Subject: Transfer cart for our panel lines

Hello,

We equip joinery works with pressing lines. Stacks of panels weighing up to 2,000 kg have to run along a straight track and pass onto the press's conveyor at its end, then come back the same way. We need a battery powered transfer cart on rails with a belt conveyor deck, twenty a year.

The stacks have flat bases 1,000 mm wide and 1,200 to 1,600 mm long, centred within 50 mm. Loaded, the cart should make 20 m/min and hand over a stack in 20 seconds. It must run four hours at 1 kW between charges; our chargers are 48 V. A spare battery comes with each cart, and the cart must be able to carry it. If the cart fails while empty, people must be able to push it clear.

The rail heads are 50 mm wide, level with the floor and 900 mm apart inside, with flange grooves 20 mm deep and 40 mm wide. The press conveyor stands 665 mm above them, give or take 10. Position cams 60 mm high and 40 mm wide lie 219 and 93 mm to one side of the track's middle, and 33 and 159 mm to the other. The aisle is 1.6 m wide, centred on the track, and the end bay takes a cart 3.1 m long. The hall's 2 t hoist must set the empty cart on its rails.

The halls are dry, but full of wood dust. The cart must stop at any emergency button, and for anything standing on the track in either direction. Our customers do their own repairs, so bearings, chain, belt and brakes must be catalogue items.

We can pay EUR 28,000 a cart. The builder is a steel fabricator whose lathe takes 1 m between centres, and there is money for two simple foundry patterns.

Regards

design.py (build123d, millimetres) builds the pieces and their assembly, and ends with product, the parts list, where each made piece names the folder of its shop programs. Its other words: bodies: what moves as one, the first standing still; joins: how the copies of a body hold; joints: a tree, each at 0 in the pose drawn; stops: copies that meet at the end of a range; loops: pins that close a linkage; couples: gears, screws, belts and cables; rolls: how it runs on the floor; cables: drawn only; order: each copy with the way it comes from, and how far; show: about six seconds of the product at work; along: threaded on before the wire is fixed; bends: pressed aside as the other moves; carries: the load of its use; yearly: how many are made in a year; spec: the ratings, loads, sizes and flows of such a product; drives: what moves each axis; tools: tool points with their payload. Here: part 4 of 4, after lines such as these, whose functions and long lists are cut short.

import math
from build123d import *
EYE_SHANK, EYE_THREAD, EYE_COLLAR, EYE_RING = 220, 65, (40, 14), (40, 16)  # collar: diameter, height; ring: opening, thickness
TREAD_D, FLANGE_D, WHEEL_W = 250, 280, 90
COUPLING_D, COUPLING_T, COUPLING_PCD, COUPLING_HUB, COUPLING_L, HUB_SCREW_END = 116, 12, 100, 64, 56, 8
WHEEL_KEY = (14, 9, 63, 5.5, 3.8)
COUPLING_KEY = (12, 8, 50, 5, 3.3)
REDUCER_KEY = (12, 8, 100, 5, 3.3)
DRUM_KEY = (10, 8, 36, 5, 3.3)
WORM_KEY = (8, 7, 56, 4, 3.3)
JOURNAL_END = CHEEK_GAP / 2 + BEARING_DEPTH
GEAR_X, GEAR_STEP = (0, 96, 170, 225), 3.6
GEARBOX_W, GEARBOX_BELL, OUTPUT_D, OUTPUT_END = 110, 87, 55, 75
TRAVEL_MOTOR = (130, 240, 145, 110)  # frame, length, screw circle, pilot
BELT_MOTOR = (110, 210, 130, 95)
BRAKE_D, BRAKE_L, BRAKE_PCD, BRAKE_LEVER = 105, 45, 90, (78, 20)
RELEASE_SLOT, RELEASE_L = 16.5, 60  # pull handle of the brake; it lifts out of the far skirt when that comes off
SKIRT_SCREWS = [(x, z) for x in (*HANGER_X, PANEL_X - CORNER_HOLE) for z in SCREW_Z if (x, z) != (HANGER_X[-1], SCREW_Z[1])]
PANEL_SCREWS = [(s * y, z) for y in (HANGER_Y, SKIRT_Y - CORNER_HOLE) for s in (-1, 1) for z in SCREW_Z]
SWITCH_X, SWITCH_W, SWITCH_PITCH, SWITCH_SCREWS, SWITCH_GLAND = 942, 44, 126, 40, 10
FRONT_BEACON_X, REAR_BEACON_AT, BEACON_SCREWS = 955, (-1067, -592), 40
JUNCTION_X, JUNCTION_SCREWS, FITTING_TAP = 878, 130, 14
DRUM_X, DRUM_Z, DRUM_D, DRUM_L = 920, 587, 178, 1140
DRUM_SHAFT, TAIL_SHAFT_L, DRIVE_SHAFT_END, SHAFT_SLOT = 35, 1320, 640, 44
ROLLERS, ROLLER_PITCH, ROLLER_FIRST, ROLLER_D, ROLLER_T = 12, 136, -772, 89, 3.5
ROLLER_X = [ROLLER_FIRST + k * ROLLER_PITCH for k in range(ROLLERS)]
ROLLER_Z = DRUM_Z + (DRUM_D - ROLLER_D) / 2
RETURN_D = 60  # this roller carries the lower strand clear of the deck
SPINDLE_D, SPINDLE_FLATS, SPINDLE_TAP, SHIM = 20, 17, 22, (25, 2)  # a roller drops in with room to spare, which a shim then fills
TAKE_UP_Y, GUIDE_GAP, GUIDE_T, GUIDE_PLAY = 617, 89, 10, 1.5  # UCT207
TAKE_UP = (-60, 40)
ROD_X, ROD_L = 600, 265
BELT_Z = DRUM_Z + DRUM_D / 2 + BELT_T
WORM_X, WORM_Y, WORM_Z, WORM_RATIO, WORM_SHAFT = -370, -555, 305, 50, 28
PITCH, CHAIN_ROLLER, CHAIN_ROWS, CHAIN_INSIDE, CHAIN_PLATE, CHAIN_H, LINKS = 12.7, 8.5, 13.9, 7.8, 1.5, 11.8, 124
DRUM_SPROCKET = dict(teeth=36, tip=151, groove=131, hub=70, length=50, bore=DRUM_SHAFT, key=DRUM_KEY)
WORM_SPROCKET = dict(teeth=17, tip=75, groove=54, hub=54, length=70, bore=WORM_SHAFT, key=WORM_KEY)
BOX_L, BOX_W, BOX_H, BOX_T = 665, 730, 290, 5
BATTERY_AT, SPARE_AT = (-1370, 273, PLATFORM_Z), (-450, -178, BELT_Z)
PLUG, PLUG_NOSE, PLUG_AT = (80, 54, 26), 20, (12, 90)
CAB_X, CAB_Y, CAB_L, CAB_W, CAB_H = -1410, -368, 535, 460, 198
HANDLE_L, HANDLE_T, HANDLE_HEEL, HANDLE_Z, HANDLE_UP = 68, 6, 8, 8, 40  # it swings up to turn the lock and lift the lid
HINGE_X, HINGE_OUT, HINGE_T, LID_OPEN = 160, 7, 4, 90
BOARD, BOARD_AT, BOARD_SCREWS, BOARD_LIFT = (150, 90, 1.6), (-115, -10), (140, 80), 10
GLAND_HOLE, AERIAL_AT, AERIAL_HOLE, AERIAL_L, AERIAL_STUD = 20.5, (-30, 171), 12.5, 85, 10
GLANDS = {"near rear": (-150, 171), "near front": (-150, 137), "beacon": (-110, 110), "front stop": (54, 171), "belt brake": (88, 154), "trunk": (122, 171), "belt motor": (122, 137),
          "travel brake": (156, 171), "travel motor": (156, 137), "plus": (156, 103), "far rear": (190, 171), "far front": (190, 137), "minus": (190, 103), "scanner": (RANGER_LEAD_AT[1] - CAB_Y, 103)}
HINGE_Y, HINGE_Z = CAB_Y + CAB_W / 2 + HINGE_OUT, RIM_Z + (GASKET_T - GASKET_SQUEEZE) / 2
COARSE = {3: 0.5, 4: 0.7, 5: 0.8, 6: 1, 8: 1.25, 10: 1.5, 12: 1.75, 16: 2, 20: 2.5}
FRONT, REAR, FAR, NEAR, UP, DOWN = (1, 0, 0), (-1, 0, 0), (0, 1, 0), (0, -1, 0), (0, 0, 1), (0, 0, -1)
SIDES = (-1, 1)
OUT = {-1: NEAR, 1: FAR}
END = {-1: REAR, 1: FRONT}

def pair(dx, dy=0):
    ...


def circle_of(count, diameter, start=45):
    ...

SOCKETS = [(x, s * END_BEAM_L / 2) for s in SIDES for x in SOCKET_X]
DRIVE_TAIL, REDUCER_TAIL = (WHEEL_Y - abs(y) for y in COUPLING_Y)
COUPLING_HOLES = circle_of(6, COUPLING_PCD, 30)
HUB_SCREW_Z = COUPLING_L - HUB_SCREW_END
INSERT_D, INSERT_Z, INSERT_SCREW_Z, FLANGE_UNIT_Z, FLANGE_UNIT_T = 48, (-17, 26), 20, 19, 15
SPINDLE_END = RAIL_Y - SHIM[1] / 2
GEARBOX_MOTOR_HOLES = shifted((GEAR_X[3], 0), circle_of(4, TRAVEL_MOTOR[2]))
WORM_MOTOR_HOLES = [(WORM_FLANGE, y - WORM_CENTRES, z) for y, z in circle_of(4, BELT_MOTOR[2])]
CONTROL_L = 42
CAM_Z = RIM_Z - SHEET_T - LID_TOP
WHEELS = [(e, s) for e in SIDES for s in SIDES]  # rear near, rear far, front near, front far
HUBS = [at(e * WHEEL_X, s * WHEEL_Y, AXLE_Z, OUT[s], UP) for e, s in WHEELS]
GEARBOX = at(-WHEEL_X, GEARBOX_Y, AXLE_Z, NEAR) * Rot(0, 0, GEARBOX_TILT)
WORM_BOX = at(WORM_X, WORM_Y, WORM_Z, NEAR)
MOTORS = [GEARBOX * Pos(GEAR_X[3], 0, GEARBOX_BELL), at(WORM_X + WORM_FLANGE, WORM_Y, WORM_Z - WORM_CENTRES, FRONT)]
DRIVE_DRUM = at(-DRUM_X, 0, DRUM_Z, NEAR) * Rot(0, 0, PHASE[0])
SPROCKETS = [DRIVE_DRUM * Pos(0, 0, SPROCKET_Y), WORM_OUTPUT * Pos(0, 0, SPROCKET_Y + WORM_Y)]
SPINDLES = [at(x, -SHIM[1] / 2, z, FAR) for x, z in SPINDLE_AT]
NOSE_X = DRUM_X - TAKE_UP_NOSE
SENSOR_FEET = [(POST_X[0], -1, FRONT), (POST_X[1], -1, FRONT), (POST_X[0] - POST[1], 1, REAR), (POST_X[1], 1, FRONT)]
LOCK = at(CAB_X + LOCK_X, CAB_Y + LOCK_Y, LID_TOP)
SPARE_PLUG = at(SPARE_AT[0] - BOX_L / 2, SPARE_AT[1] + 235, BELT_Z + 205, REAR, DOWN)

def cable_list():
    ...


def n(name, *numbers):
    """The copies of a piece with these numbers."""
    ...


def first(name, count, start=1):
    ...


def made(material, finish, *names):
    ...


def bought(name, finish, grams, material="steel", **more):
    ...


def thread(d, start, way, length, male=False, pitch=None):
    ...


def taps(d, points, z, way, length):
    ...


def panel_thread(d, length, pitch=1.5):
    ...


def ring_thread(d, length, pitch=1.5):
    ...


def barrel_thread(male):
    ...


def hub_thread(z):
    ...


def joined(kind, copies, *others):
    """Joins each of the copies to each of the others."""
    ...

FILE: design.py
def put(copies, way=None, travel=60, **more):
    copies = [copies] if isinstance(copies, str) else copies
    return {"put": copies, **({"from": list(way), "travel": travel} if way else {}), **more}


def led(copies, *moves):
    """A step whose way out is several moves, each a way and a length."""
    return put(copies, path=[list(Vector(way) * length) for way, length in moves])


def group(name, steps, way, travel):
    return [{"group": name, "steps": steps}, put("@" + name, way, travel)]


def hinge(name, place, axis=FAR, on="frame", **more):
    return {"name": name, "type": "hinge", "on": on, "moves": name, "at": list(place.position if isinstance(place, Location) else place), "axis": list(axis), **more}


S235, S355, C45, DC01 = "mild steel S235", "structural steel S355", "steel C45", "steel DC01"
YELLOW, DARK, GREY, BLACK = "#f0bc00 paint", "#3c3f41 paint", "#4a5052 paint", "#17181a paint"
TRAVEL_REDUCER = "helical gearbox, three stages 46.7:1, hollow shaft 40, 600 N m"
WORM_REDUCER = "worm reducer, size 60, 50:1, on feet, with lip seals and oil"
TRAVEL_DC, BELT_DC = "DC motor 48 V 1000 W 1500 rpm, permanent magnet", "DC motor 48 V 750 W 1500 rpm, permanent magnet"
BRAKE = "spring-applied brake 24 V 25 W, 8 N m, with release lever and its monitoring contact"
RELEASE_CABLE = "pull cable 1400, with a T-handle that locks by a quarter turn"
GEAR_COUPLING, RUBBER_BUSH = "gear coupling 116, 1100 N m, flexible half, bore 40", "bonded rubber bush 16 x 46 x 50"
ROLLER, RETURN_ROLLER = (f"conveyor roller {d} x {DRUM_L}, {kg} kg, with sealed bearings and a spindle 20 with flats, tapped M10" for d, kg in ((ROLLER_D, 400), (RETURN_D, 150)))
SCANNER = "laser area scanner, 270 degrees, field 0.05 to 4 m, 24 V 4 W"
UCF, UCT = "flange bearing unit UCF207", "take-up bearing unit UCT207"
LOAD_SENSOR, LIMIT = "diffuse photoelectric sensor 24 V 1 W, with bracket", "roller-lever limit switch 24 V"
FRONT_ALARM, REAR_ALARM = "beacon with buzzer 70, 24 V 3 W", "beacon with buzzer 90, 24 V 5 W"
STOP, SELECTOR = "emergency stop switch 22, latching, two normally closed contacts, 24 V 6 A", "selector switch 22, two positions, one pole, 24 V"
TORQUE_HINGE, CAM_LOCK = "torque hinge 8 N m, with 90 degree stop", "quarter-turn cabinet lock with swing handle"
INSERT_THREAD = [thread(8, (INSERT_D / 2, 0, INSERT_SCREW_Z), REAR, (INSERT_D - DRUM_SHAFT) / 2)]
SPINDLE_THREADS = [thread(10, (0, 0, s * SPINDLE_END), (0, 0, -s), SPINDLE_TAP) for s in SIDES]

pieces = {
    **made(S235, YELLOW, "Deck", "Near beam", "Far beam", "End beam", "Main beam", "Cross member", "Outrigger", "Conduit", "Platform", "Side bearer", "Bearer", "Sill", "Battery corner", "Hanger", "Corner hanger",
           "Near rail", "Far rail", "Rail tie", "Lower guide", "Upper guide", "Stop plate", "Rail rib", "Cable tube", "Corner tube", "Sensor post", "Left sensor post", "Lifting socket",
           "Guard boss", "Guard back", "Guard sleeve", "Guard stay"),
    **made(S355, DARK, "Cheek", "Main web", "Sensor pad", "Box end", "Lug plate", "Lifting lug", "Torque arm", "Platform stay"),
    **made(S235, DARK, "Reducer shelf", "Shelf gusset", "Foot bar", "Switch bracket"),
    **made(S235, "#8a8672 paint", "Corner post"),
    **made(DC01, YELLOW, "Rear panel", "Hatch cover", "Drive skirt", "Far skirt", "Front skirt", "Far front skirt", "Front panel", "Guard rim", "Guard cover"),
    **made(DC01, "#1688d8 paint", "Alarm plate"),
    **made("alloy steel 42CrMo4", "steel", "Wheel", "Drive drum shaft", "Tail drum shaft"),
    **made(C45, "steel", "Drive axle", "Reducer axle", "Front axle", "Cross shaft", "Wheel spacer", "Drum sprocket", "Worm sprocket"),
    **made("ductile iron", DARK, "Bearing housing"),
    **made(S235, "zinc steel", "Drum shell", "Drum disc", "Lifting sleeve"),
    **made("free-cutting steel 11SMnPb30", "zinc steel", "Nose bush", "Plate pillar"),
    **made(S235, BLACK, "Battery floor", "Battery side", "Battery end"),
    **made(DC01, GREY, "Cabinet shell", "Cabinet wall", "Gland wall", "Cabinet rim", "Lid"),
    **made(S235, GREY, "Lid corner"),
    **made(S235, "zinc steel", "Mounting plate"),
    **made("foam", "black rubber", "Lid gasket"),  # closed-cell EPDM
    **made("FR4", "green", "Relay board"),
    **made(S235, DARK, "Front gusset"),
    **{name: {"bought": size} for name, size in {
        "Bracket screw": "ISO7380 M4x6", "Plate screw": "ISO7380 M4x8", "Hinge screw": "ISO7380 M4x10", "Hinge nut": "CLINCH M4",
        "Switch screw": "ISO4762 M5x12", "Fitting screw": "ISO4762 M5x16", "Coupling screw": "ISO4762 M6x20", "Obstacle sensor screw": "ISO4762 M4x10", "Housing bolt": "ISO4017 M10x25",
        "Key screw": "ISO4026 M8x10", "Insert screw": "ISO4026 M8x8", "Hub screw": "ISO4026 M8x10", "Motor screw": "ISO4762 M8x25", "Brake screw": "ISO4762 M5x55",
        "Foot bolt": "ISO4762 M10x40", "Foot washer": "ISO7089 M10", "Foot nut": "ISO7040 M10", "Foot bar bolt": "ISO4017 M10x35", "Sensor screw": "ISO4762 M4x6",
        "Flange bolt": "ISO4017 M12x40", "Flange nut": "ISO7040 M12", "Thrust washer": "ISO7089 M16", "Cabinet nut": "ISO7040 M8",
        "Thrust nut": "ISO4032 M16", "Thin nut": "ISO4035 M16", "Cam screw": "ISO4762 M5x12", "Cabinet bolt": "ISO4017 M8x30", "DIN rail screw": "ISO4762 M5x6",
        "Device screw": "ISO4762 M5x10", "Board screw": "ISO4762 M3x6", "Torque arm bolt": "ISO4017 M16x90", "Torque arm washer": "ISO7089 M16", "Torque arm nut": "ISO7040 M16",
        "Release nut": "ISO4035 M16x1.5", "Cover screw": "ISO7380 M5x8", "Cover nut": "CLINCH M5", "Guard bolt": "ISO4017 M8x16"}.items()},
    "Skirt screw": {"bought": "ISO7380 M5x8", "finish": "zinc steel"},
    "Take-up screw": {"bought": f"ROD M16x{ROD_L}", "finish": "blackened steel"},
    "Rail screw": {"bought": "ISO4762 M10x16", "finish": YELLOW},  # 10 of thread in deck and beam; tightened to 24 N m
    "Spindle bolt": {"bought": "ISO4017 M10x20", "finish": YELLOW},
    **{name: bought(f"parallel key DIN 6885 A {key[0]} x {key[1]} x {key[2]}", "steel", round(key[0] * key[1] * key[2] * 0.0075)) for name, key in
       {"Wheel key": WHEEL_KEY, "Coupling key": COUPLING_KEY, "Reducer key": REDUCER_KEY, "Drum key": DRUM_KEY, "Worm key": WORM_KEY}.items()},
    "Wheel bearing inner": bought("ball bearing 6208-2RS", "steel", 130),
    "Wheel bearing outer": bought("ball bearing 6208-2RS", "steel", 240),
    "Shaft seal": bought("radial shaft seal 40 x 52 x 7", "black rubber", 14, "rubber NBR"),
    "End cap": bought("sealing end cap 52 x 7", "black rubber", 16, "rubber NBR"),
    "Coupling": bought(GEAR_COUPLING, "blackened steel", 950, threads=hub_thread(HUB_SCREW_Z)),
    "Coupling sleeve": bought(GEAR_COUPLING, "blackened steel", 950),
    "Coupling flange": bought("gear coupling 116, 1100 N m, rigid half, bore 40", "blackened steel", 1500, threads=hub_thread(-HUB_SCREW_Z) + taps(6, COUPLING_HOLES, 0, DOWN, COUPLING_T)),
    "Eye bolt": bought(f"swivel eye bolt M20 x {EYE_SHANK}, class 10.9, 2 t in any direction", "#d8303c paint", 950, threads=[thread(20, (0, 0, -EYE_SHANK), UP, EYE_THREAD, True)]),
    "Torque bush": bought(RUBBER_BUSH, "black rubber", 55, "rubber NR"),
    "Bush sleeve": bought(RUBBER_BUSH, "zinc steel", 125),
    "Release guide": bought(RELEASE_CABLE, "zinc steel", 90, threads=panel_thread(16, RELEASE_L)),
    "Release handle": bought(RELEASE_CABLE, "#d8303c plastic", 45, "PA6"),
    "Locking ring": bought("keyless shaft locking clamp 35 x 60 x 52, self-centring, 1200 N m", "steel", 680),
    "Roller tube": bought(ROLLER, "#d02430 paint", 9200),
    "Roller spindle": bought(ROLLER, "zinc steel", 2800, threads=SPINDLE_THREADS),
    "Return roller": bought(RETURN_ROLLER, "#d02430 paint", 6000),
    "Return spindle": bought(RETURN_ROLLER, "zinc steel", 2800, threads=SPINDLE_THREADS),
    "Spindle shim": bought("slotted shim 25 x 25 for M10, 0.5 to 4 thick as the gap asks", "zinc steel", 7),
    "Tube plug": bought("ribbed end plug for square tube 40 x 4", "#f0bc00 plastic", 8, "LDPE"),
    "Conduit bush": bought("ribbed cable bush for tube 42 x 3", "black plastic", 2, "LDPE"),
    "Rail bush": bought("ribbed cable bush for a hole of 18", "black plastic", 1, "LDPE"),
    "Travel reducer": bought(TRAVEL_REDUCER, "#2f5a48 paint", 16500, "cast iron", threads=taps(8, GEARBOX_MOTOR_HOLES, GEARBOX_BELL, DOWN, 16)),
    "Reducer output": bought(TRAVEL_REDUCER, "steel", 5800, threads=hub_thread(OUTPUT_END - HUB_SCREW_END)),
    "Reducer third shaft": bought(TRAVEL_REDUCER, "steel", 2000),
    "Reducer second shaft": bought(TRAVEL_REDUCER, "steel", 1000),
    "Reducer input": bought(TRAVEL_REDUCER, "steel", 300),
    "Worm reducer": bought(WORM_REDUCER, "#1a6cb4 paint", 9500, "cast iron", threads=[thread(8, hole, REAR, 16) for hole in WORM_MOTOR_HOLES]),
    "Worm": bought(WORM_REDUCER, "steel", 600),
    "Worm wheel": bought(WORM_REDUCER, "blackened steel", 3000),
    "Travel motor": bought(TRAVEL_DC, BLACK, 11500, threads=taps(5, circle_of(3, BRAKE_PCD, 30), TRAVEL_MOTOR[1], DOWN, 14)),
    "Travel rotor": bought(TRAVEL_DC, "steel", 6500),
    "Belt motor": bought(BELT_DC, BLACK, 7500, threads=taps(5, circle_of(3, BRAKE_PCD, 30), BELT_MOTOR[1], DOWN, 14)),
    "Belt rotor": bought(BELT_DC, "steel", 4000),
    "Brake": bought(BRAKE, "blackened steel", 1900),
    "Brake disc": bought(BRAKE, "steel", 200),
    "Flange unit": bought(UCF, "#4a5238 paint", 1100, "cast iron"),
    "Flange insert": bought(UCF, "steel", 400, threads=INSERT_THREAD),
    "Take-up unit": bought(UCT, "#4a5238 paint", 1300, "cast iron"),
    "Take-up insert": bought(UCT, "steel", 400, threads=INSERT_THREAD),
    "Chain": bought(f"duplex roller chain 08B-2, {LINKS} links", "blackened steel", 2100),
    "Belt": bought("conveyor belt EP200, two plies, 1100 x 6, open length 4600 for a hot splice", "#3a3b39 rubber", 34000, "rubber"),
    "Cell": bought("sealed lead-acid battery 6 V 200 Ah", "#cfd2cc plastic", 30000, "ABS"),
    "Plus cap": bought("terminal cap, red", "#d8303c plastic", 12, "rubber"),
    "Minus cap": bought("terminal cap, blue", "#2450b8 plastic", 12, "rubber"),
    "Pack fuse": bought("battery terminal clamp with fuse 80 A, 58 V", "black plastic", 90, "PA6 V0"),
    "Edge trim": bought("edge trim for 5 mm plate, clip-on", "black rubber", 3, "rubber"),
    "Battery plug": bought("battery connector SB175, two poles, 175 A", "#b4b6b4 plastic", 180, "PC"),
    "Load sensor": bought(LOAD_SENSOR, "#38b0e0 plastic", 70, "ABS"),
    "Sensor lens": bought(LOAD_SENSOR, "#300c14 plastic", 3, "acrylic"),
    "Sensor foot": bought(LOAD_SENSOR, "zinc steel", 50),
    "Obstacle sensor": bought(SCANNER, "black plastic", 200, "ABS"),
    "Scanner lens": bought(SCANNER, "#300c14 plastic", 30, "PC"),
    "Limit switch": bought(LIMIT, "#4c4e50 paint", 300, "zinc", threads=taps(5, pair(SWITCH_SCREWS), 0, DOWN, 12)),
    "Switch cover": bought(LIMIT, "#1688d8 plastic", 25, "ABS"),
    "Switch lever": bought(LIMIT, "zinc steel", 45),
    "Front beacon": bought(FRONT_ALARM, "#e4dfd2 plastic", 130, "ABS", threads=taps(5, pair(BEACON_SCREWS), 0, UP, FITTING_TAP)),
    "Front beacon dome": bought(FRONT_ALARM, "#c0182c plastic", 60, "PC"),
    "Rear beacon": bought(REAR_ALARM, "#e4dfd2 plastic", 240, "ABS", threads=taps(5, pair(BEACON_SCREWS), 0, UP, FITTING_TAP)),
    "Rear beacon dome": bought(REAR_ALARM, "#c0182c plastic", 110, "PC"),
    "Junction box": bought("M12 distribution box, seven ports, 24 V", "black plastic", 220, "PA6", threads=taps(5, pair(0, JUNCTION_SCREWS), 0, UP, FITTING_TAP)),
    "Grommet": bought("open grommet 60", "black rubber", 12, "rubber"),
    "Web grommet": bought("open grommet 60, for 8 mm plate", "black rubber", 18, "rubber"),
    "Aerial": bought("stub aerial 868 MHz, bulkhead M12, with coaxial lead", "black plastic", 35, "ABS", threads=panel_thread(12, AERIAL_STUD, 1)),
    "Aerial nut": bought("panel nut M12 x 1", "zinc steel", 4, threads=ring_thread(12, 4, 1)),
    "Gland": bought("cable gland M20, 6 to 13", "black plastic", 12, "PA6", threads=panel_thread(20, 10)),
    "Gland nut": bought("gland lock nut M20", "black plastic", 2, "PA6", threads=ring_thread(20, 5)),
    "Hinge leaf": bought(TORQUE_HINGE, GREY, 85),
    "Hinge flap": bought(TORQUE_HINGE, GREY, 75),
    "Lock": bought(CAM_LOCK, "chrome", 75, "zinc", threads=panel_thread(22, 16)),
    "Lock barrel": bought(CAM_LOCK, "chrome", 30, "zinc", threads=taps(5, [(0, 0)], CAM_Z - 3, UP, 14)),
    "Lock handle": bought(CAM_LOCK, "chrome", 45, "zinc"),
    "Lock cam": bought("lock tongue 42 with ramps, square 8", "zinc steel", 20),
    "Cam washer": bought("washer ISO 7093 M5", "zinc steel", 1.5),
    "Key switch": bought("key switch 22, off, on and spring-return start, three contacts, 60 V DC 6 A", "chrome", 80, "zinc", threads=panel_thread(22, CONTROL_L)),
    "Battery meter": bought("battery meter 52, 48 V", "black plastic", 90, "ABS", threads=panel_thread(52, CONTROL_L, 2)),
    "Meter ring": bought("ring nut M52", "black plastic", 10, "PA6", threads=ring_thread(52, 8, 2)),
    "Stop switch": bought(STOP, "chrome", 70, "zinc", threads=panel_thread(22, CONTROL_L)),
    "Stop button": bought(STOP, "#f03c50 plastic", 12, "PA6"),
    "Selector switch": bought(SELECTOR, "chrome", 65, "zinc", threads=panel_thread(22, CONTROL_L)),
    "Selector knob": bought(SELECTOR, "black plastic", 4, "PA6"),
    "Pendant socket": bought("circular panel socket 22, twelve pins, keyed", "chrome", 60, "zinc", threads=panel_thread(22, CONTROL_L) + barrel_thread(True)),
    "Bridging plug": bought("circular plug, twelve pins, keyed, with two wire links for the stop channels", "chrome", 25, "zinc", threads=barrel_thread(False)),
    "Panel nut": bought("panel nut M22 x 1.5", "zinc steel", 8, threads=ring_thread(22, 4)),
    "DIN rail": bought("DIN rail TS35 x 380", "zinc steel", 130),
    "Breaker": bought("circuit breaker, two poles, 63 A, 125 V DC", "white plastic", 350, "PA6 V0"),
    "Control fuse": bought("rail fuse holder with fuse 10 x 38, 6 A", "white plastic", 60, "PA6 V0"),
    "Belt fuse": bought("rail fuse holder with fuse 10 x 38, 16 A", "white plastic", 60, "PA6 V0"),
    "Safety relay": bought("safety relay 24 V 2 W, two channels, monitored manual reset, three contacts 6 A", "#e8c020 plastic", 190, "PA6 V0"),
    "PLC": bought("PLC 24 V 6 W, 24 inputs, 10 outputs", "#3c4850 plastic", 400, "PC-ABS V0"),
    "Radio receiver": bought("radio remote receiver 24 V 3 W, eight channels and two stop contacts", "#d8b020 plastic", 250, "PC-ABS V0"),
    "Converter": bought("DC-DC converter 48 V to 24 V, 5 A, 120 W, with inrush limiter and under-voltage cut-off at 42 V", "aluminium", 520, "aluminium"),
    "Terminal strip": bought("terminal strip, 54 ways, 2.5 mm2", "grey plastic", 480, "PA6 V0"),
    "Motor controller": bought("reversing DC motor controller 48 V, 60 A peak, with enable input and overload trip", "black plastic", 900, "aluminium"),
    "Contactor": bought("DC contactor 48 V 100 A, coil 24 V 10 W, with mirror contact", "black plastic", 380, "PA6 V0"),
    "Fuse holder": bought("fuse holder with ANL fuse 35 A", "black plastic", 110, "PA6 V0"),
    "Standoff": bought("hexagon standoff M3 x 10, male and female", "brass", 2, "brass", threads=[thread(3, (0, 0, 0), DOWN, 5, True), thread(3, (0, 0, BOARD_LIFT), DOWN, 8)]),
}

# What moves

AXLES = ["Drive axle-1", "Reducer axle-1", *n("Front axle", 1, 2)]
SEALS = ["Shaft seal-1", "End cap-1", "Shaft seal-2", *first("End cap", 5, 2)]
SIDE_BEAMS, RAILS = ["Near beam-1", "Far beam-1"], ["Near rail-1", "Far rail-1"]
DRUM_SHAFTS = ["Drive drum shaft-1", "Tail drum shaft-1"]
POSTS = first("Sensor post", 3) + ["Left sensor post-1"]
DIN_DEVICES = ["Breaker-1", "Belt fuse-1", "Control fuse-1", "Safety relay-1", "PLC-1", "Radio receiver-1", "Converter-1"]


def two(name, k):
    """The two copies that belong to the kth wheel, roller, drum or side."""
    return n(name, 2 * k - 1, 2 * k)


def wheel_set(k):
    return [f"Wheel-{k}", AXLES[k - 1], f"Wheel key-{k}", f"Wheel spacer-{k}", *two("Wheel bearing inner", k)]


def drum_set(k, insert):
    return [f"Drum shell-{k}", DRUM_SHAFTS[k - 1], *two("Drum disc", k), *two("Locking ring", k), *first(insert, 2), *two("Insert screw", k)]


def pack_walls(k):
    return two("Battery side", k) + two("Battery end", k)


def eight(name, k):
    """The copies of a piece that each cell of the kth pack has."""
    return first(name, 8, 8 * k - 7)


bodies = {
    "frame": ["Deck-1"],
    "travel": [*wheel_set(1), *wheel_set(2), "Cross shaft-1", "Reducer key-1", "Reducer output-1", *first("Coupling", 2), *first("Coupling sleeve", 2), *first("Coupling flange", 2),
               *first("Coupling screw", 12), *first("Coupling key", 4), *first("Hub screw", 5)],
    "near front wheel": wheel_set(3),
    "far front wheel": wheel_set(4),
    "third shaft": ["Reducer third shaft-1"],
    "second shaft": ["Reducer second shaft-1"],
    "travel rotor": ["Reducer input-1", "Travel rotor-1", "Brake disc-1"],
    "belt drive": ["Worm wheel-1", "Worm sprocket-1", "Worm key-1", "Key screw-2"],
    "belt rotor": ["Worm-1", "Belt rotor-1", "Brake disc-2"],
    "drive drum": [*drum_set(1, "Flange insert"), "Drum sprocket-1", "Drum key-1", "Key screw-1"],
    "take-up": first("Take-up unit", 2),
    "tail drum": drum_set(2, "Take-up insert"),
    **{f"{side} screw": [f"Take-up screw-{k}", f"Nose bush-{k}", f"Thrust washer-{k}", f"Thrust nut-{k}", *two("Thin nut", k)] for k, side in ((1, "near"), (2, "far"))},
    **{f"roller {k}": [f"Roller tube-{k}"] for k in range(1, ROLLERS + 1)},
    "return roller": ["Return roller-1"],
    "lid": ["Lid-1", *first("Lid corner", 4), *first("Hinge flap", 2), *first("Hinge screw", 4, 5), *first("Hinge nut", 4, 5), "Lock-1", "Panel nut-5"],
    "lock": ["Lock barrel-1", "Lock cam-1", "Cam washer-1", "Cam screw-1"],
    "lock handle": ["Lock handle-1"],
    "load": ["Battery floor-2", *pack_walls(2), *eight("Cell", 2), *eight("Plus cap", 2), *eight("Minus cap", 2), "Pack fuse-2", "Edge trim-2"],
    "spare plug": ["Battery plug-2"],
}

NOSES = {name: [NOSE_X, s * TAKE_UP_Y, DRUM_Z] for name, s in zip(("near screw", "far screw"), SIDES)}
joints = [
    hinge("travel", GEARBOX), hinge("near front wheel", HUBS[2]), hinge("far front wheel", HUBS[3]),
    *[hinge(name, GEARBOX * Pos(x, 0)) for name, x in zip(("third shaft", "second shaft", "travel rotor"), GEAR_X[1:])],
    hinge("belt drive", WORM_BOX), hinge("belt rotor", MOTORS[1], FRONT), hinge("drive drum", DRIVE_DRUM),
    {"name": "take-up", "type": "slide", "on": "frame", "moves": "take-up", "at": [DRUM_X, 0, DRUM_Z], "axis": FRONT, "range": TAKE_UP},
    hinge("tail drum", (DRUM_X, 0, DRUM_Z), on="take-up"),
    *[{"name": name, "type": "screw", "on": "frame", "moves": name, "at": nose, "axis": FRONT, "pitch": COARSE[16], "range": [mm * 360 / COARSE[16] for mm in TAKE_UP]} for name, nose in NOSES.items()],
    *[hinge(f"roller {k}", (x, 0, ROLLER_Z)) for k, x in enumerate(ROLLER_X, 1)],
    hinge("return roller", SPINDLES[-1]),
    hinge("lid", (CAB_X, HINGE_Y, HINGE_Z), REAR, range=[0, LID_OPEN], after={"lock": 90}, holds_by=["Hinge leaf-1", "Hinge flap-1"]),
    hinge("lock", LOCK, UP, "lid", range=[0, 90], holds_by=["Lock-1", "Lock barrel-1"]),
    hinge("lock handle", LOCK * Pos(0, 0, HANDLE_Z), FAR, "lock", range=[0, HANDLE_UP], holds_by="hand"),
    {"name": "load", "type": "slide", "on": "frame", "moves": "load", "at": SPARE_AT, "axis": FRONT, "range": [0, 1000], "loose": True},
    hinge("spare plug", SPARE_PLUG * Pos(-PLUG[0] / 2, 0, PLUG[2] / 2), on="load", slack=True),
]

GEARS = ["Reducer output-1", "Reducer third shaft-1", "Reducer second shaft-1", "Reducer input-1"]
GEAR_JOINTS = ["travel", "third shaft", "second shaft", "travel rotor"]
couples = [
    *[{"follows": GEAR_JOINTS[k + 1], "drive": GEAR_JOINTS[k], "ratio": -GEAR_STEP, "between": [GEARS[k + 1], GEARS[k]], "unit": True} for k in range(3)],
    {"follows": "belt rotor", "drive": "belt drive", "ratio": WORM_RATIO, "between": ["Worm-1", "Worm wheel-1"], "unit": True},
    {"follows": "drive drum", "drive": "belt drive", "between": ["Drum sprocket-1", "Worm sprocket-1"], "belt": "Chain-1"},
    {"follows": "tail drum", "drive": "drive drum", "between": ["Drum shell-2", "Drum shell-1"], "belt": "Belt-1"},
    # The belt only lies on the rollers and turns them by friction, with no wrap
    *[{"follows": f"roller {k}", "drive": "drive drum", "between": [f"Roller tube-{k}", "Drum shell-1"], "belt": "Belt-1"} for k in range(1, ROLLERS + 1)],
    {"follows": "return roller", "drive": "drive drum", "between": ["Return roller-1", "Drum shell-1"], "belt": "Belt-1", "crossed": True},
]

# What holds together; all welds are MAG fillets or butts. Screws into metal that have no lock nut are set with thread locker;
# the take-up screws lock themselves under the pull of the belt.

joins = [
    *joined("weld", first("End beam", 2), *SIDE_BEAMS, *first("Main beam", 2), "Deck-1"),
    *joined("weld", SIDE_BEAMS + first("Main beam", 2) + first("Cross member", 4), "Deck-1"),
    *joined("weld", first("Cross member", 4), *first("Main beam", 2)),
    *joined("weld", ["Torque arm-1"], "Cross member-1"),
    ["Sensor pad-1", "Cheek-6", "weld"], ["Sensor pad-2", "Bearer-1", "weld"],
    *joined("weld", ["Reducer shelf-1", "Shelf gusset-1", "Front gusset-1"], "Main beam-1"),
    *joined("weld", ["Shelf gusset-1", "Front gusset-1"], "Reducer shelf-1", "Near beam-1"),
    ["Cable tube-7", "Cross member-2", "weld"], ["Cable tube-8", "Cheek-7", "weld"],
    *joined("weld", first("Guard boss", 4), "Near beam-1"),
    *joined("weld", ["Guard sleeve-1", *first("Guard stay", 2)], "Guard back-1"),
    ["Guard rim-1", "Guard cover-1", "weld"],
    *joined("weld", first("Cheek", 4) + first("Platform stay", 4) + first("Bearer", 4) + first("Side bearer", 2) + ["Rear panel-1"], "Sill-1"),
    *joined("weld", first("Platform stay", 4), "Rear panel-1"),
    *[[plug, bearer, "press"] for plug, bearer in zip(first("Tube plug", 6), first("Side bearer", 2) + first("Bearer", 4))],
    *joined("weld", first("Bearer", 4) + first("Side bearer", 2) + first("Battery corner", 4) + ["Sill-1"], "Platform-1"),
    *joined("weld", n("Hanger", 13, 14) + first("Corner hanger", 2), "End beam-2"),
    *joined("weld", first("Rail tie", 3), *RAILS),
    *joined("weld", ["Cabinet wall-1", "Gland wall-1"], "Cabinet shell-1", "Cabinet rim-1"),
    *joined("weld", ["Cabinet rim-1"], "Cabinet shell-1"),
    *joined("weld", first("Lid corner", 4), "Lid-1"),
    *joined("press", first("Cover nut", 4), "Rear panel-1"),
    *joined("press", first("Hinge nut", 4), "Cabinet shell-1"),
    *joined("press", first("Hinge nut", 4, 5), "Lid-1"),
    *joined("glue", ["Lid gasket-1"], "Cabinet rim-1"),
    *joined("snap", ["Grommet-1"], "Rear panel-1"),
    *joined("press", ["Torque bush-1"], "Travel reducer-1"),
    *joined("snap", DIN_DEVICES, "DIN rail-1"),
    *joined("snap", ["Terminal strip-1"], "DIN rail-2"),
    *joined("rests", ["Battery floor-1"], "Platform-1"),
    *joined("rests", ["Battery plug-1"], "Cell-3", "Cell-6"),
    *joined("rests", ["Battery plug-3"], "Cell-6"),  # it is pushed into the pack's plug, whose contact springs hold it, and the pair lies on the cells
]
for k in (1, 2):
    joins += joined("weld", first("Outrigger", 4, 4 * k - 3), f"Main beam-{k}", SIDE_BEAMS[k - 1]) + joined("weld", first("Hanger", 6, 6 * k - 5) + two("Lifting socket", k), SIDE_BEAMS[k - 1])
    joins += joined("weld", two("Cross member", k), f"Conduit-{k}") + joined("press", two("Conduit bush", k), f"Conduit-{k}")
    joins += joined("weld", [f"Corner post-{k}"], f"Side bearer-{k}", SIDE_BEAMS[k - 1], "End beam-1")
    joins += joined("weld", [f"Lower guide-{k}", f"Upper guide-{k}", f"Stop plate-{k}", f"Rail rib-{k}", *first("Cable tube", 3, 3 * k - 2), f"Corner tube-{k}", *POSTS[2 * k - 2:2 * k]], RAILS[k - 1])
    joins += joined("press", [f"Rail bush-{k}"], RAILS[k - 1])
    joins += joined("weld", [f"Main web-{k}"], f"Main beam-{k}", *n("Cheek", 2 * k - 1, 2 * k + 3)) + joined("snap", [f"Web grommet-{k}"], f"Main web-{k}")
    joins += joined("weld", two("Drum disc", k), f"Drum shell-{k}") + joined("clamp", two("Locking ring", k), DRUM_SHAFTS[k - 1])
    joins += joined("glue", [f"Thrust nut-{k}", *two("Thin nut", k)], f"Take-up screw-{k}")  # thread locker
for k in range(1, 5):
    joins += joined("weld", two("Cheek", k), f"Main beam-{2 - k % 2}", f"Lug plate-{k}", *two("Box end", k))
    joins += joined("weld", [f"Lug plate-{k}"], f"Lifting lug-{k}", f"Main beam-{2 - k % 2}") + joined("weld", [f"Platform stay-{k}"], f"Cheek-{k}")
    joins += joined("press", [f"Wheel-{k}", *two("Wheel bearing inner", k)], AXLES[k - 1])
    joins += joined("clamp", [f"Locking ring-{k}"], f"Drum disc-{k}")
for k in range(1, 9):
    joins += joined("press", [SEALS[k - 1]], f"Bearing housing-{k}")
for k in (1, 2):
    joins += joined("weld", pack_walls(k), f"Battery floor-{k}") + joined("weld", two("Battery side", k), *two("Battery end", k)) + joined("rests", eight("Cell", k), f"Battery floor-{k}")
    joins += [[cap, cell, "press"] for name in ("Plus cap", "Minus cap") for cap, cell in zip(eight(name, k), eight("Cell", k))]
    joins += joined("clamp", [f"Edge trim-{k}"], pack_walls(k)[0]) + joined("clamp", [f"Pack fuse-{k}"], eight("Cell", k)[0])


# Order of assembly

def weld_chassis():
    steps = [put("Main beam-1"), put(first("Cross member", 4), FAR), put("Main beam-2", FAR), put(first("Outrigger", 4), NEAR), put(first("Outrigger", 4, 5), FAR),
             put("End beam-1", REAR), put("End beam-2", FRONT), put("Near beam-1", NEAR), put("Far beam-1", FAR), put(first("Lifting socket", 4), UP, 110), put("Deck-1", UP),
             put("Cable tube-7", DOWN), put(first("Conduit", 2), DOWN), put("Torque arm-1", DOWN), put(first("Guard boss", 4), NEAR, 30)]
    for k, (e, s) in enumerate(WHEELS, 1):
        steps += group(f"wheel box {k}", [put(f"Lug plate-{k}"), put(f"Lifting lug-{k}", END[e]), put(f"Cheek-{2 * k - 1}", OUT[-s]), put(two("Box end", k), OUT[s]), put(f"Cheek-{2 * k}", OUT[s])], DOWN, 60)
    steps += [put(first("Main web", 2), DOWN), put("Sensor pad-1", NEAR, 20), put("Cable tube-8", NEAR, 20)]
    steps += group("shelf", [put("Reducer shelf-1"), put("Shelf gusset-1", REAR), put("Front gusset-1", FRONT)], DOWN, 60)
    steps += [put(first("Corner post", 2), DOWN), put(first("Platform stay", 4), REAR, 20)]
    steps += group("rear panel", [put("Rear panel-1"), put(first("Cover nut", 4), FRONT, 10)], REAR, 20)
    steps += group("platform", [put("Platform-1"), put("Sill-1", DOWN), put(first("Bearer", 4) + first("Side bearer", 2), DOWN), put("Sensor pad-2", DOWN), put(first("Battery corner", 4), UP)], REAR, 100)
    # The hangers are tacked with their panel screwed on as a template, which comes off again for painting
    return steps + [put(first("Corner hanger", 2) + [f"Hanger-{k}" for k in range(1, 15) if k not in (5, 11)], DOWN), put(n("Hanger", 5, 11), DOWN)]


def fit_plugs():
    return [put("Grommet-1", REAR, 10), put("Web grommet-1", FAR, 20), put("Web grommet-2", NEAR, 20), put(first("Tube plug", 6), REAR, 15),
            put(f"Gland-{len(GLANDS) + 1}", UP, 15), put(f"Gland nut-{len(GLANDS) + 1}", DOWN, 15),
            led(n("Conduit bush", 1, 3), (REAR, 15), (DOWN, 350)), led(n("Conduit bush", 2, 4), (FRONT, 15), (DOWN, 350))]


def bearing(k):
    return [f"Wheel bearing inner-{k}", f"Wheel bearing outer-{k}"]


def fit_housing(k, way, travel):
    steps = [put(f"Bearing housing-{k}"), put(SEALS[k - 1], way, 20)]
    return group(f"housing {k}", steps, way, travel) + [led(first("Housing bolt", 4, 4 * k - 3), (way, 40), (DOWN, 200))]


def fit_wheel(k, s):
    """Wheel and bearings are pressed on at the bench; the set goes up into its box, and the housings slide over the bearings."""
    tail = (DRIVE_TAIL, REDUCER_TAIL, JOURNAL_END, JOURNAL_END)[k - 1]
    steps = [put(AXLES[k - 1]), put(f"Wheel key-{k}", UP, 12), put(f"Wheel-{k}", OUT[-s], tail + WHEEL_W), put(f"Wheel spacer-{k}", OUT[-s], tail),
             put(bearing(2 * k - 1), OUT[-s], tail), put(bearing(2 * k), OUT[s], 30)]
    return group(f"wheel set {k}", steps, DOWN, 250) + fit_housing(2 * k, OUT[s], 40) + fit_housing(2 * k - 1, OUT[-s], tail - 30)


def fit_motor(k, name, way):
    parts = (([f"{name} motor-1", f"{name} rotor-1"], 90), (first("Motor screw", 4, 4 * k - 3), 280), ([f"Brake-{k}", f"Brake disc-{k}"], 20), (first("Brake screw", 3, 3 * k - 2), 60))
    return [led(copies, (way, length), (DOWN, 350)) for copies, length in parts]


def fit_running_gear():
    """The reducer slides onto the far axle; the cross shaft then goes up between the two flanges."""
    steps = [step for k, (e, s) in enumerate(WHEELS, 1) for step in fit_wheel(k, s)]
    key_way = (UP, 10), (REAR, 60), (DOWN, 250)
    drive = [put(["Travel reducer-1", *GEARS]), put(["Torque bush-1", "Bush sleeve-1"], FAR, 80), *fit_motor(1, "Travel", NEAR)]
    steps += [led("Reducer key-1", *key_way), {"group": "travel drive", "steps": drive}, led("@travel drive", (NEAR, 205), (DOWN, 400)), put("Hub screw-5", DOWN, 20),
              put("Torque arm bolt-1", NEAR, 95), put("Torque arm washer-1", FAR, 30), put("Torque arm nut-1", FAR, 27)]
    shaft = [put("Cross shaft-1"), put(n("Coupling key", 2, 4), UP, 10)]
    for k, s in enumerate(SIDES, 1):
        steps += [led(f"Coupling key-{2 * k - 1}", *key_way), led(f"Coupling flange-{k}", (OUT[-s], 60), (DOWN, 250)), put(f"Hub screw-{2 * k - 1}", DOWN, 20)]
        shaft += [put([f"Coupling-{k}", f"Coupling sleeve-{k}"], OUT[s], 65), put(f"Hub screw-{2 * k}", DOWN, 20)]
    return steps + group("cross shaft", shaft, DOWN, 250) + [led(first("Coupling screw", 6, 6 * k - 5), (OUT[-s], 70), (DOWN, 250)) for k, s in enumerate(SIDES, 1)]


def fit_drum(k, unit, insert):
    steps = [put(f"Drum shell-{k}"), *[put(copy, OUT[s], 60) for copy, s in zip(two("Drum disc", k), SIDES)], put(DRUM_SHAFTS[k - 1], FAR, 1400)]
    steps += [put(clamp, OUT[s], 220) for clamp, s in zip(two("Locking ring", k), SIDES)]
    units = [put([f"{unit}-{j}", f"{insert}-{j}"], OUT[s], 170) for j, s in enumerate(SIDES, 1)]
    return steps, units

def fit_conveyor():
    frame = [put("Near rail-1"), put(first("Rail tie", 3), FAR), put("Far rail-1", FAR)]
    for k, s in enumerate(SIDES, 1):
        frame += [put([f"Stop plate-{k}", f"Rail rib-{k}", *first("Cable tube", 3, 3 * k - 2), f"Corner tube-{k}"], OUT[s], 80), put([f"Lower guide-{k}", f"Upper guide-{k}"], OUT[s], 80)]
    steps = group("conveyor frame", frame + [put(POSTS, UP)], UP, 60) + [put(first("Rail screw", 6), UP, 200), put(first("Rail bush", 2), UP, 10)]
    rollers = [[f"Roller tube-{k}", f"Roller spindle-{k}"] for k in range(1, ROLLERS + 1)] + [["Return roller-1", "Return spindle-1"]]
    for k in (ROLLERS + 1, *range(1, ROLLERS + 1)):
        steps += [put(rollers[k - 1], UP, 200), put(f"Spindle bolt-{2 * k - 1}", NEAR, 25), put(f"Spindle shim-{k}", UP, 160), put(f"Spindle bolt-{2 * k}", FAR, 25)]
    steps += [put(first("Flange bolt", 4, 4 * j - 3), OUT[-s], 40) for j, s in enumerate(SIDES, 1)]
    drum, units = fit_drum(1, "Flange unit", "Flange insert")
    steps += group("drive drum", drum, REAR, 200) + units + [put(first("Flange nut", 4, 4 * j - 3), OUT[s], 20) for j, s in enumerate(SIDES, 1)] + [put(two("Insert screw", 1), REAR, 12)]
    drum, units = fit_drum(2, "Take-up unit", "Take-up insert")
    steps += group("tail drum", drum + units + [put(two("Insert screw", 2), FRONT, 12)], FRONT, 200)
    for k, s in enumerate(SIDES, 1):
        steps += [put(f"Thin nut-{2 * k}", OUT[s], 50), led(f"Nose bush-{k}", (REAR, 20), (OUT[s], 50)), put(f"Thrust washer-{k}", OUT[s], 50),
                  put(f"Thrust nut-{k}", OUT[s], 50), put(f"Thin nut-{2 * k - 1}", OUT[s], 50), put(f"Take-up screw-{k}", REAR, 140)]
    steps += [put("Belt-1", in_place="wound")]  # it is drawn round the drums and hot-spliced there
    for k, (x, s, way) in enumerate(SENSOR_FEET, 1):
        steps += [put([f"{name}-{k}" for name in ("Sensor foot", "Load sensor", "Sensor lens")], way, 20), put(two("Sensor screw", k), way, 15)]
    return steps


def fit_belt_drive():
    steps = group("worm reducer", [put(["Worm reducer-1", "Worm-1", "Worm wheel-1"]), put("Foot bar-1", FAR, 40)], NEAR, 250)
    return steps + [led(first("Foot bolt", 2), (UP, 41), (NEAR, 150)), put(first("Foot washer", 4), DOWN, 25), put(first("Foot nut", 2), DOWN, 25), put(first("Foot bar bolt", 2), DOWN, 40),
                    *fit_motor(2, "Belt", FRONT)]


def fit_chain():
    ways = [Plane(place).x_dir for place in SPROCKETS]
    back = group("guard back", [put("Guard back-1"), put("Guard sleeve-1", FAR, 70), put(first("Guard stay", 2), NEAR)], NEAR, 120)
    cover = group("guard cover", [put("Guard cover-1"), put("Guard rim-1", FAR, 70)], NEAR, 80)
    return [put("Drum key-1", ways[0], 10), put("Worm key-1", ways[1], 10), *back, put(first("Guard bolt", 4), NEAR, 25), put(["Drum sprocket-1", "Worm sprocket-1"], NEAR, 80),
            put("Key screw-1", ways[0], 25), put("Key screw-2", ways[1], 20), put("Chain-1", in_place="wound"),  # it is laid on and closed with its connecting link
            *cover, put(n("Guard bolt", 5, 6), NEAR, 25)]


def fit_panels():
    count = len(SKIRT_SCREWS)
    steps = [put([f"Obstacle sensor-{k}", f"Scanner lens-{k}"], DOWN, 150) for k in (1, 2)] + [put(two("Obstacle sensor screw", k), way, 60) for k, way in ((1, FRONT), (2, FAR))]
    front = [put("Switch bracket-1"), *[put([f"{name}-{k}" for name in ("Limit switch", "Switch cover", "Switch lever")], DOWN, 20) for k in range(1, 5)], put(first("Switch screw", 8), UP, 15),
             put(["Front beacon-1", "Front beacon dome-1"], UP, 80), put("Junction box-1", UP, 20), put(first("Fitting screw", 4), DOWN, 20),
             put("Front panel-1", FRONT, 20), put("Alarm plate-1", FRONT, 10), put(first("Bracket screw", 6) + first("Plate screw", 2), FRONT, 10)]
    steps += group("front", front, FRONT, 200) + [put(first("Skirt screw", len(PANEL_SCREWS), 2 * count + 1), FRONT, 15)]
    steps += group("far skirt", [put("Far skirt-1"), put(["Release guide-1", "Release handle-1"], FAR, 70), put("Release nut-1", NEAR, 70)], FAR, 70)
    steps += group("far front skirt", [put("Far front skirt-1"), put(["Stop switch-2", "Stop button-2"], FAR, 50), put("Panel nut-6", NEAR, 45)], FAR, 50)
    steps += [put(first("Skirt screw", count, count + 1), FAR, 15), put(["Drive skirt-1", "Front skirt-1"], NEAR, 90), put(first("Skirt screw", count), NEAR, 15)]
    return steps + [put("Hatch cover-1", REAR, 20), put(first("Cover screw", 4), REAR, 15)]


def stow_eye_bolts():
    steps = []
    for k, (_, y) in enumerate(SOCKETS, 1):
        steps += [{"group": f"eye {k}", "steps": [put(f"Eye bolt-{k}"), put(f"Lifting sleeve-{k}", UP, EYE_SHANK + 5)]}, led(f"@eye {k}", (DOWN, EYE_THREAD), (FAR if y > 0 else NEAR, 100))]
    return steps


def fit_cabinet():
    lid = [put("Lid-1"), put(first("Lid corner", 4), UP, 20), put(first("Hinge nut", 4, 5), NEAR, 10), put(["Lock-1", "Lock barrel-1", "Lock handle-1"], UP, 35),
           put("Panel nut-5", DOWN, 30), put("Lock cam-1", DOWN, 10), put("Cam washer-1", DOWN, 10), put("Cam screw-1", DOWN, 15),
           *[put([f"Hinge leaf-{k}", f"Hinge flap-{k}"], FAR, 20) for k in (1, 2)], put(first("Hinge screw", 4, 5), FAR, 15)]
    plate = [put("Mounting plate-1"), put(first("DIN rail", 2), UP, 10), put(first("DIN rail screw", 4), UP, 15), put([*DIN_DEVICES, "Terminal strip-1"], UP, 15),
             put([*first("Motor controller", 2), "Contactor-1", "Fuse holder-1"], UP, 10), put(first("Device screw", 12), UP, 15),
             put(first("Standoff", 4), UP, 10), put("Relay board-1", UP, 10), put(first("Board screw", 4), UP, 10)]
    shell = [put("Cabinet shell-1"), put(first("Hinge nut", 4), NEAR, 10), put("Cabinet wall-1", REAR), put("Gland wall-1", FRONT), put("Cabinet rim-1", UP), put("Lid gasket-1", UP, 10)]
    return (group("cabinet", shell, UP, 60) + [put(first("Plate pillar", 4), UP, 250)] + group("mounting plate", plate, UP, 250) + [
        put(first("Cabinet bolt", 4), UP, 35), put(first("Cabinet nut", 4), DOWN, 20), put(first("Gland", len(GLANDS)), FRONT, 15), led(first("Gland nut", len(GLANDS)), (REAR, 30), (UP, 150)),
        put("Aerial-1", FRONT, 15), led("Aerial nut-1", (REAR, 30), (UP, 150)),
        put("Key switch-1", NEAR, 50), put("Battery meter-1", NEAR, 50), put(["Stop switch-1", "Stop button-1"], NEAR, 50), put(["Selector switch-1", "Selector knob-1"], NEAR, 50), put("Pendant socket-1", NEAR, 50),
        put([*first("Panel nut", 4), "Meter ring-1"], FAR, 45), put("Bridging plug-1", NEAR, 15),
        {"group": "lid", "steps": lid}, led("@lid", (FAR, 20), (UP, 100)), put(first("Hinge screw", 4), FAR, 15)])


def fit_pack(k):
    steps = [put(f"Battery floor-{k}"), *[put(wall, way) for wall, way in zip(pack_walls(k), (NEAR, FAR, REAR, FRONT))],
             put(eight("Cell", k), UP, BOX_H), put([f"Pack fuse-{k}", f"Edge trim-{k}"], UP, 60), put(eight("Plus cap", k) + eight("Minus cap", k), UP, 20), put(f"Battery plug-{k}", UP, 100)]
    return group(f"pack {k}", steps, UP, 400)


order = [*weld_chassis(), *fit_plugs(), *fit_running_gear(), *fit_belt_drive(), *fit_conveyor(), *stow_eye_bolts(), *fit_panels(), *fit_chain(),
         put(["Rear beacon-1", "Rear beacon dome-1"], UP, 20), put(n("Fitting screw", 5, 6), DOWN, 20), *fit_cabinet(), *fit_pack(1), put("Battery plug-3", UP, 100), *fit_pack(2)]

# A load rides with the belt: millimetres for each degree of the worm reducer's output
FEED = math.radians(DRUM_D / 2) * WORM_SPROCKET["teeth"] / DRUM_SPROCKET["teeth"]

TRAVEL_PEAK, BELT_PEAK = 540, 120  # N m behind the reducers, at the controllers' current limits; the rated torque is half of it

product = {
    "name": "Battery transfer cart with belt conveyor, 2 t",
    "yearly": 20,
    "pieces": pieces,
    "bodies": bodies,
    "joins": joins,
    "joints": joints,
    "couples": couples,
    "loops": [{"between": [name, "take-up"], "at": nose, "axis": FRONT} for name, nose in NOSES.items()],
    "stops": [{"joint": "lid", "at": LID_OPEN, "between": ["Hinge flap-1", "Hinge leaf-1"]}, {"joint": "lock handle", "at": HANDLE_UP, "between": ["Lock handle-1", "Lock barrel-1"]}],
    # The belt is set to 3.5 kN a strand: the drum then passes 3.1 kN, for 2.9 kN at peak torque, and the slack strand sags 5 on its rise to the return roller.
    # It is not elastic: the take-up gives slack for splicing and takes up 1.9 % of lasting stretch
    "bends": [["Belt-1", "Drum shell-2"]],
    "drives": [{"joint": "travel", "by": ["Travel motor-1", "Travel rotor-1"], "rated": TRAVEL_PEAK / 2, "peak": TRAVEL_PEAK, "speed": 190, "brake": True},
               {"joint": "belt drive", "by": ["Belt motor-1", "Belt rotor-1"], "rated": BELT_PEAK / 2, "peak": BELT_PEAK, "speed": 180, "brake": True}],
    "tools": [{"on": "Belt-1", "at": [0, 0, BELT_Z], "payload_kg": 2000}],
    "rolls": {"along": FRONT, "wheels": [["travel", "Wheel-1"], ["near front wheel", "Wheel-3"], ["far front wheel", "Wheel-4"]], "driven_by": "travel"},
    "carries": [{"on": first("Roller tube", 8, 3), "newtons": 19620}, {"on": ["Drum shell-2"], "newtons": 19620}],
    # 48 V rail: eight 6 V 200 Ah blocks, 80 A fuse on the plus pole, plug, 63 A breaker and contactor, in 16 mm2; 27 A running, 52 A at peak.
    #   Travel motor (25 A, limited to 50 A for 3 s) behind a 35 A fuse, belt motor (8 A, limited to 15 A) behind a 16 A fuse: one controller each, 2 x 6 mm2 (40 A); only one runs at a time.
    # 24 V rail: the converter, 5 A, behind the 6 A control fuse and the key switch's first contact, as is the battery meter; PLC, safety relay, radio receiver, relay board and, through the terminal strip,
    #   all sensors take 4 A. With the key off nothing draws on the pack; with the key left on, the converter cuts out at 42 V.
    #   Relay board: K1 contactor coil (0.4 A), K2 travel brake and K3 belt brake (1 A each, a lead of its own each), K4 both beacons (0.35 A); the PLC sets the relays.
    #   Safety relay: both its channels run in series through the cabinet's stop button, the front one (by a lead of its own), the pendant's stop (or the bridging plug in the empty socket) and the radio's
    #     stop contacts, so every stop works in either mode, and the transmitter is on in both. The selector only tells the PLC whose orders to take.
    #     One contact lies with the key switch's second ahead of K1 to K3, so the contactor drops and both brakes fall in; the other two cut the controllers' enable inputs.
    #     It stays off when the stop is released, until the key is turned to start (its third contact) with the contactor's mirror contact shut. The PLC reads its output at J4 and drops every order when that goes.
    #   PLC inputs: four load sensors by their conduits; four limit switches and the front scanner by junction box and trunk; the rear scanner by its own lead; the brakes' release contacts, which bar the drives;
    #     selector, pendant socket and radio, whose aerial stands outside the cabinet on a coaxial lead.
    "cables": cable_list(),
    "order": order,
    "show": [{"move": {"travel": 360}, "seconds": 1.5}, {"move": {"belt drive": 900 / FEED, "load": 900}, "seconds": 2, "steady": True},
             {"move": {"belt drive": 0, "load": 0}, "seconds": 1.5, "steady": True}, {"move": {"travel": 0}, "seconds": 1.5}],
    "spec": {"grams": 1840000,
             "volts": 48, "watts": 1000, "run_hours": 4, "loads": [{"joint": "travel", "newton_metres": TRAVEL_PEAK}, {"joint": "belt drive", "newton_metres": BELT_PEAK}]},
}
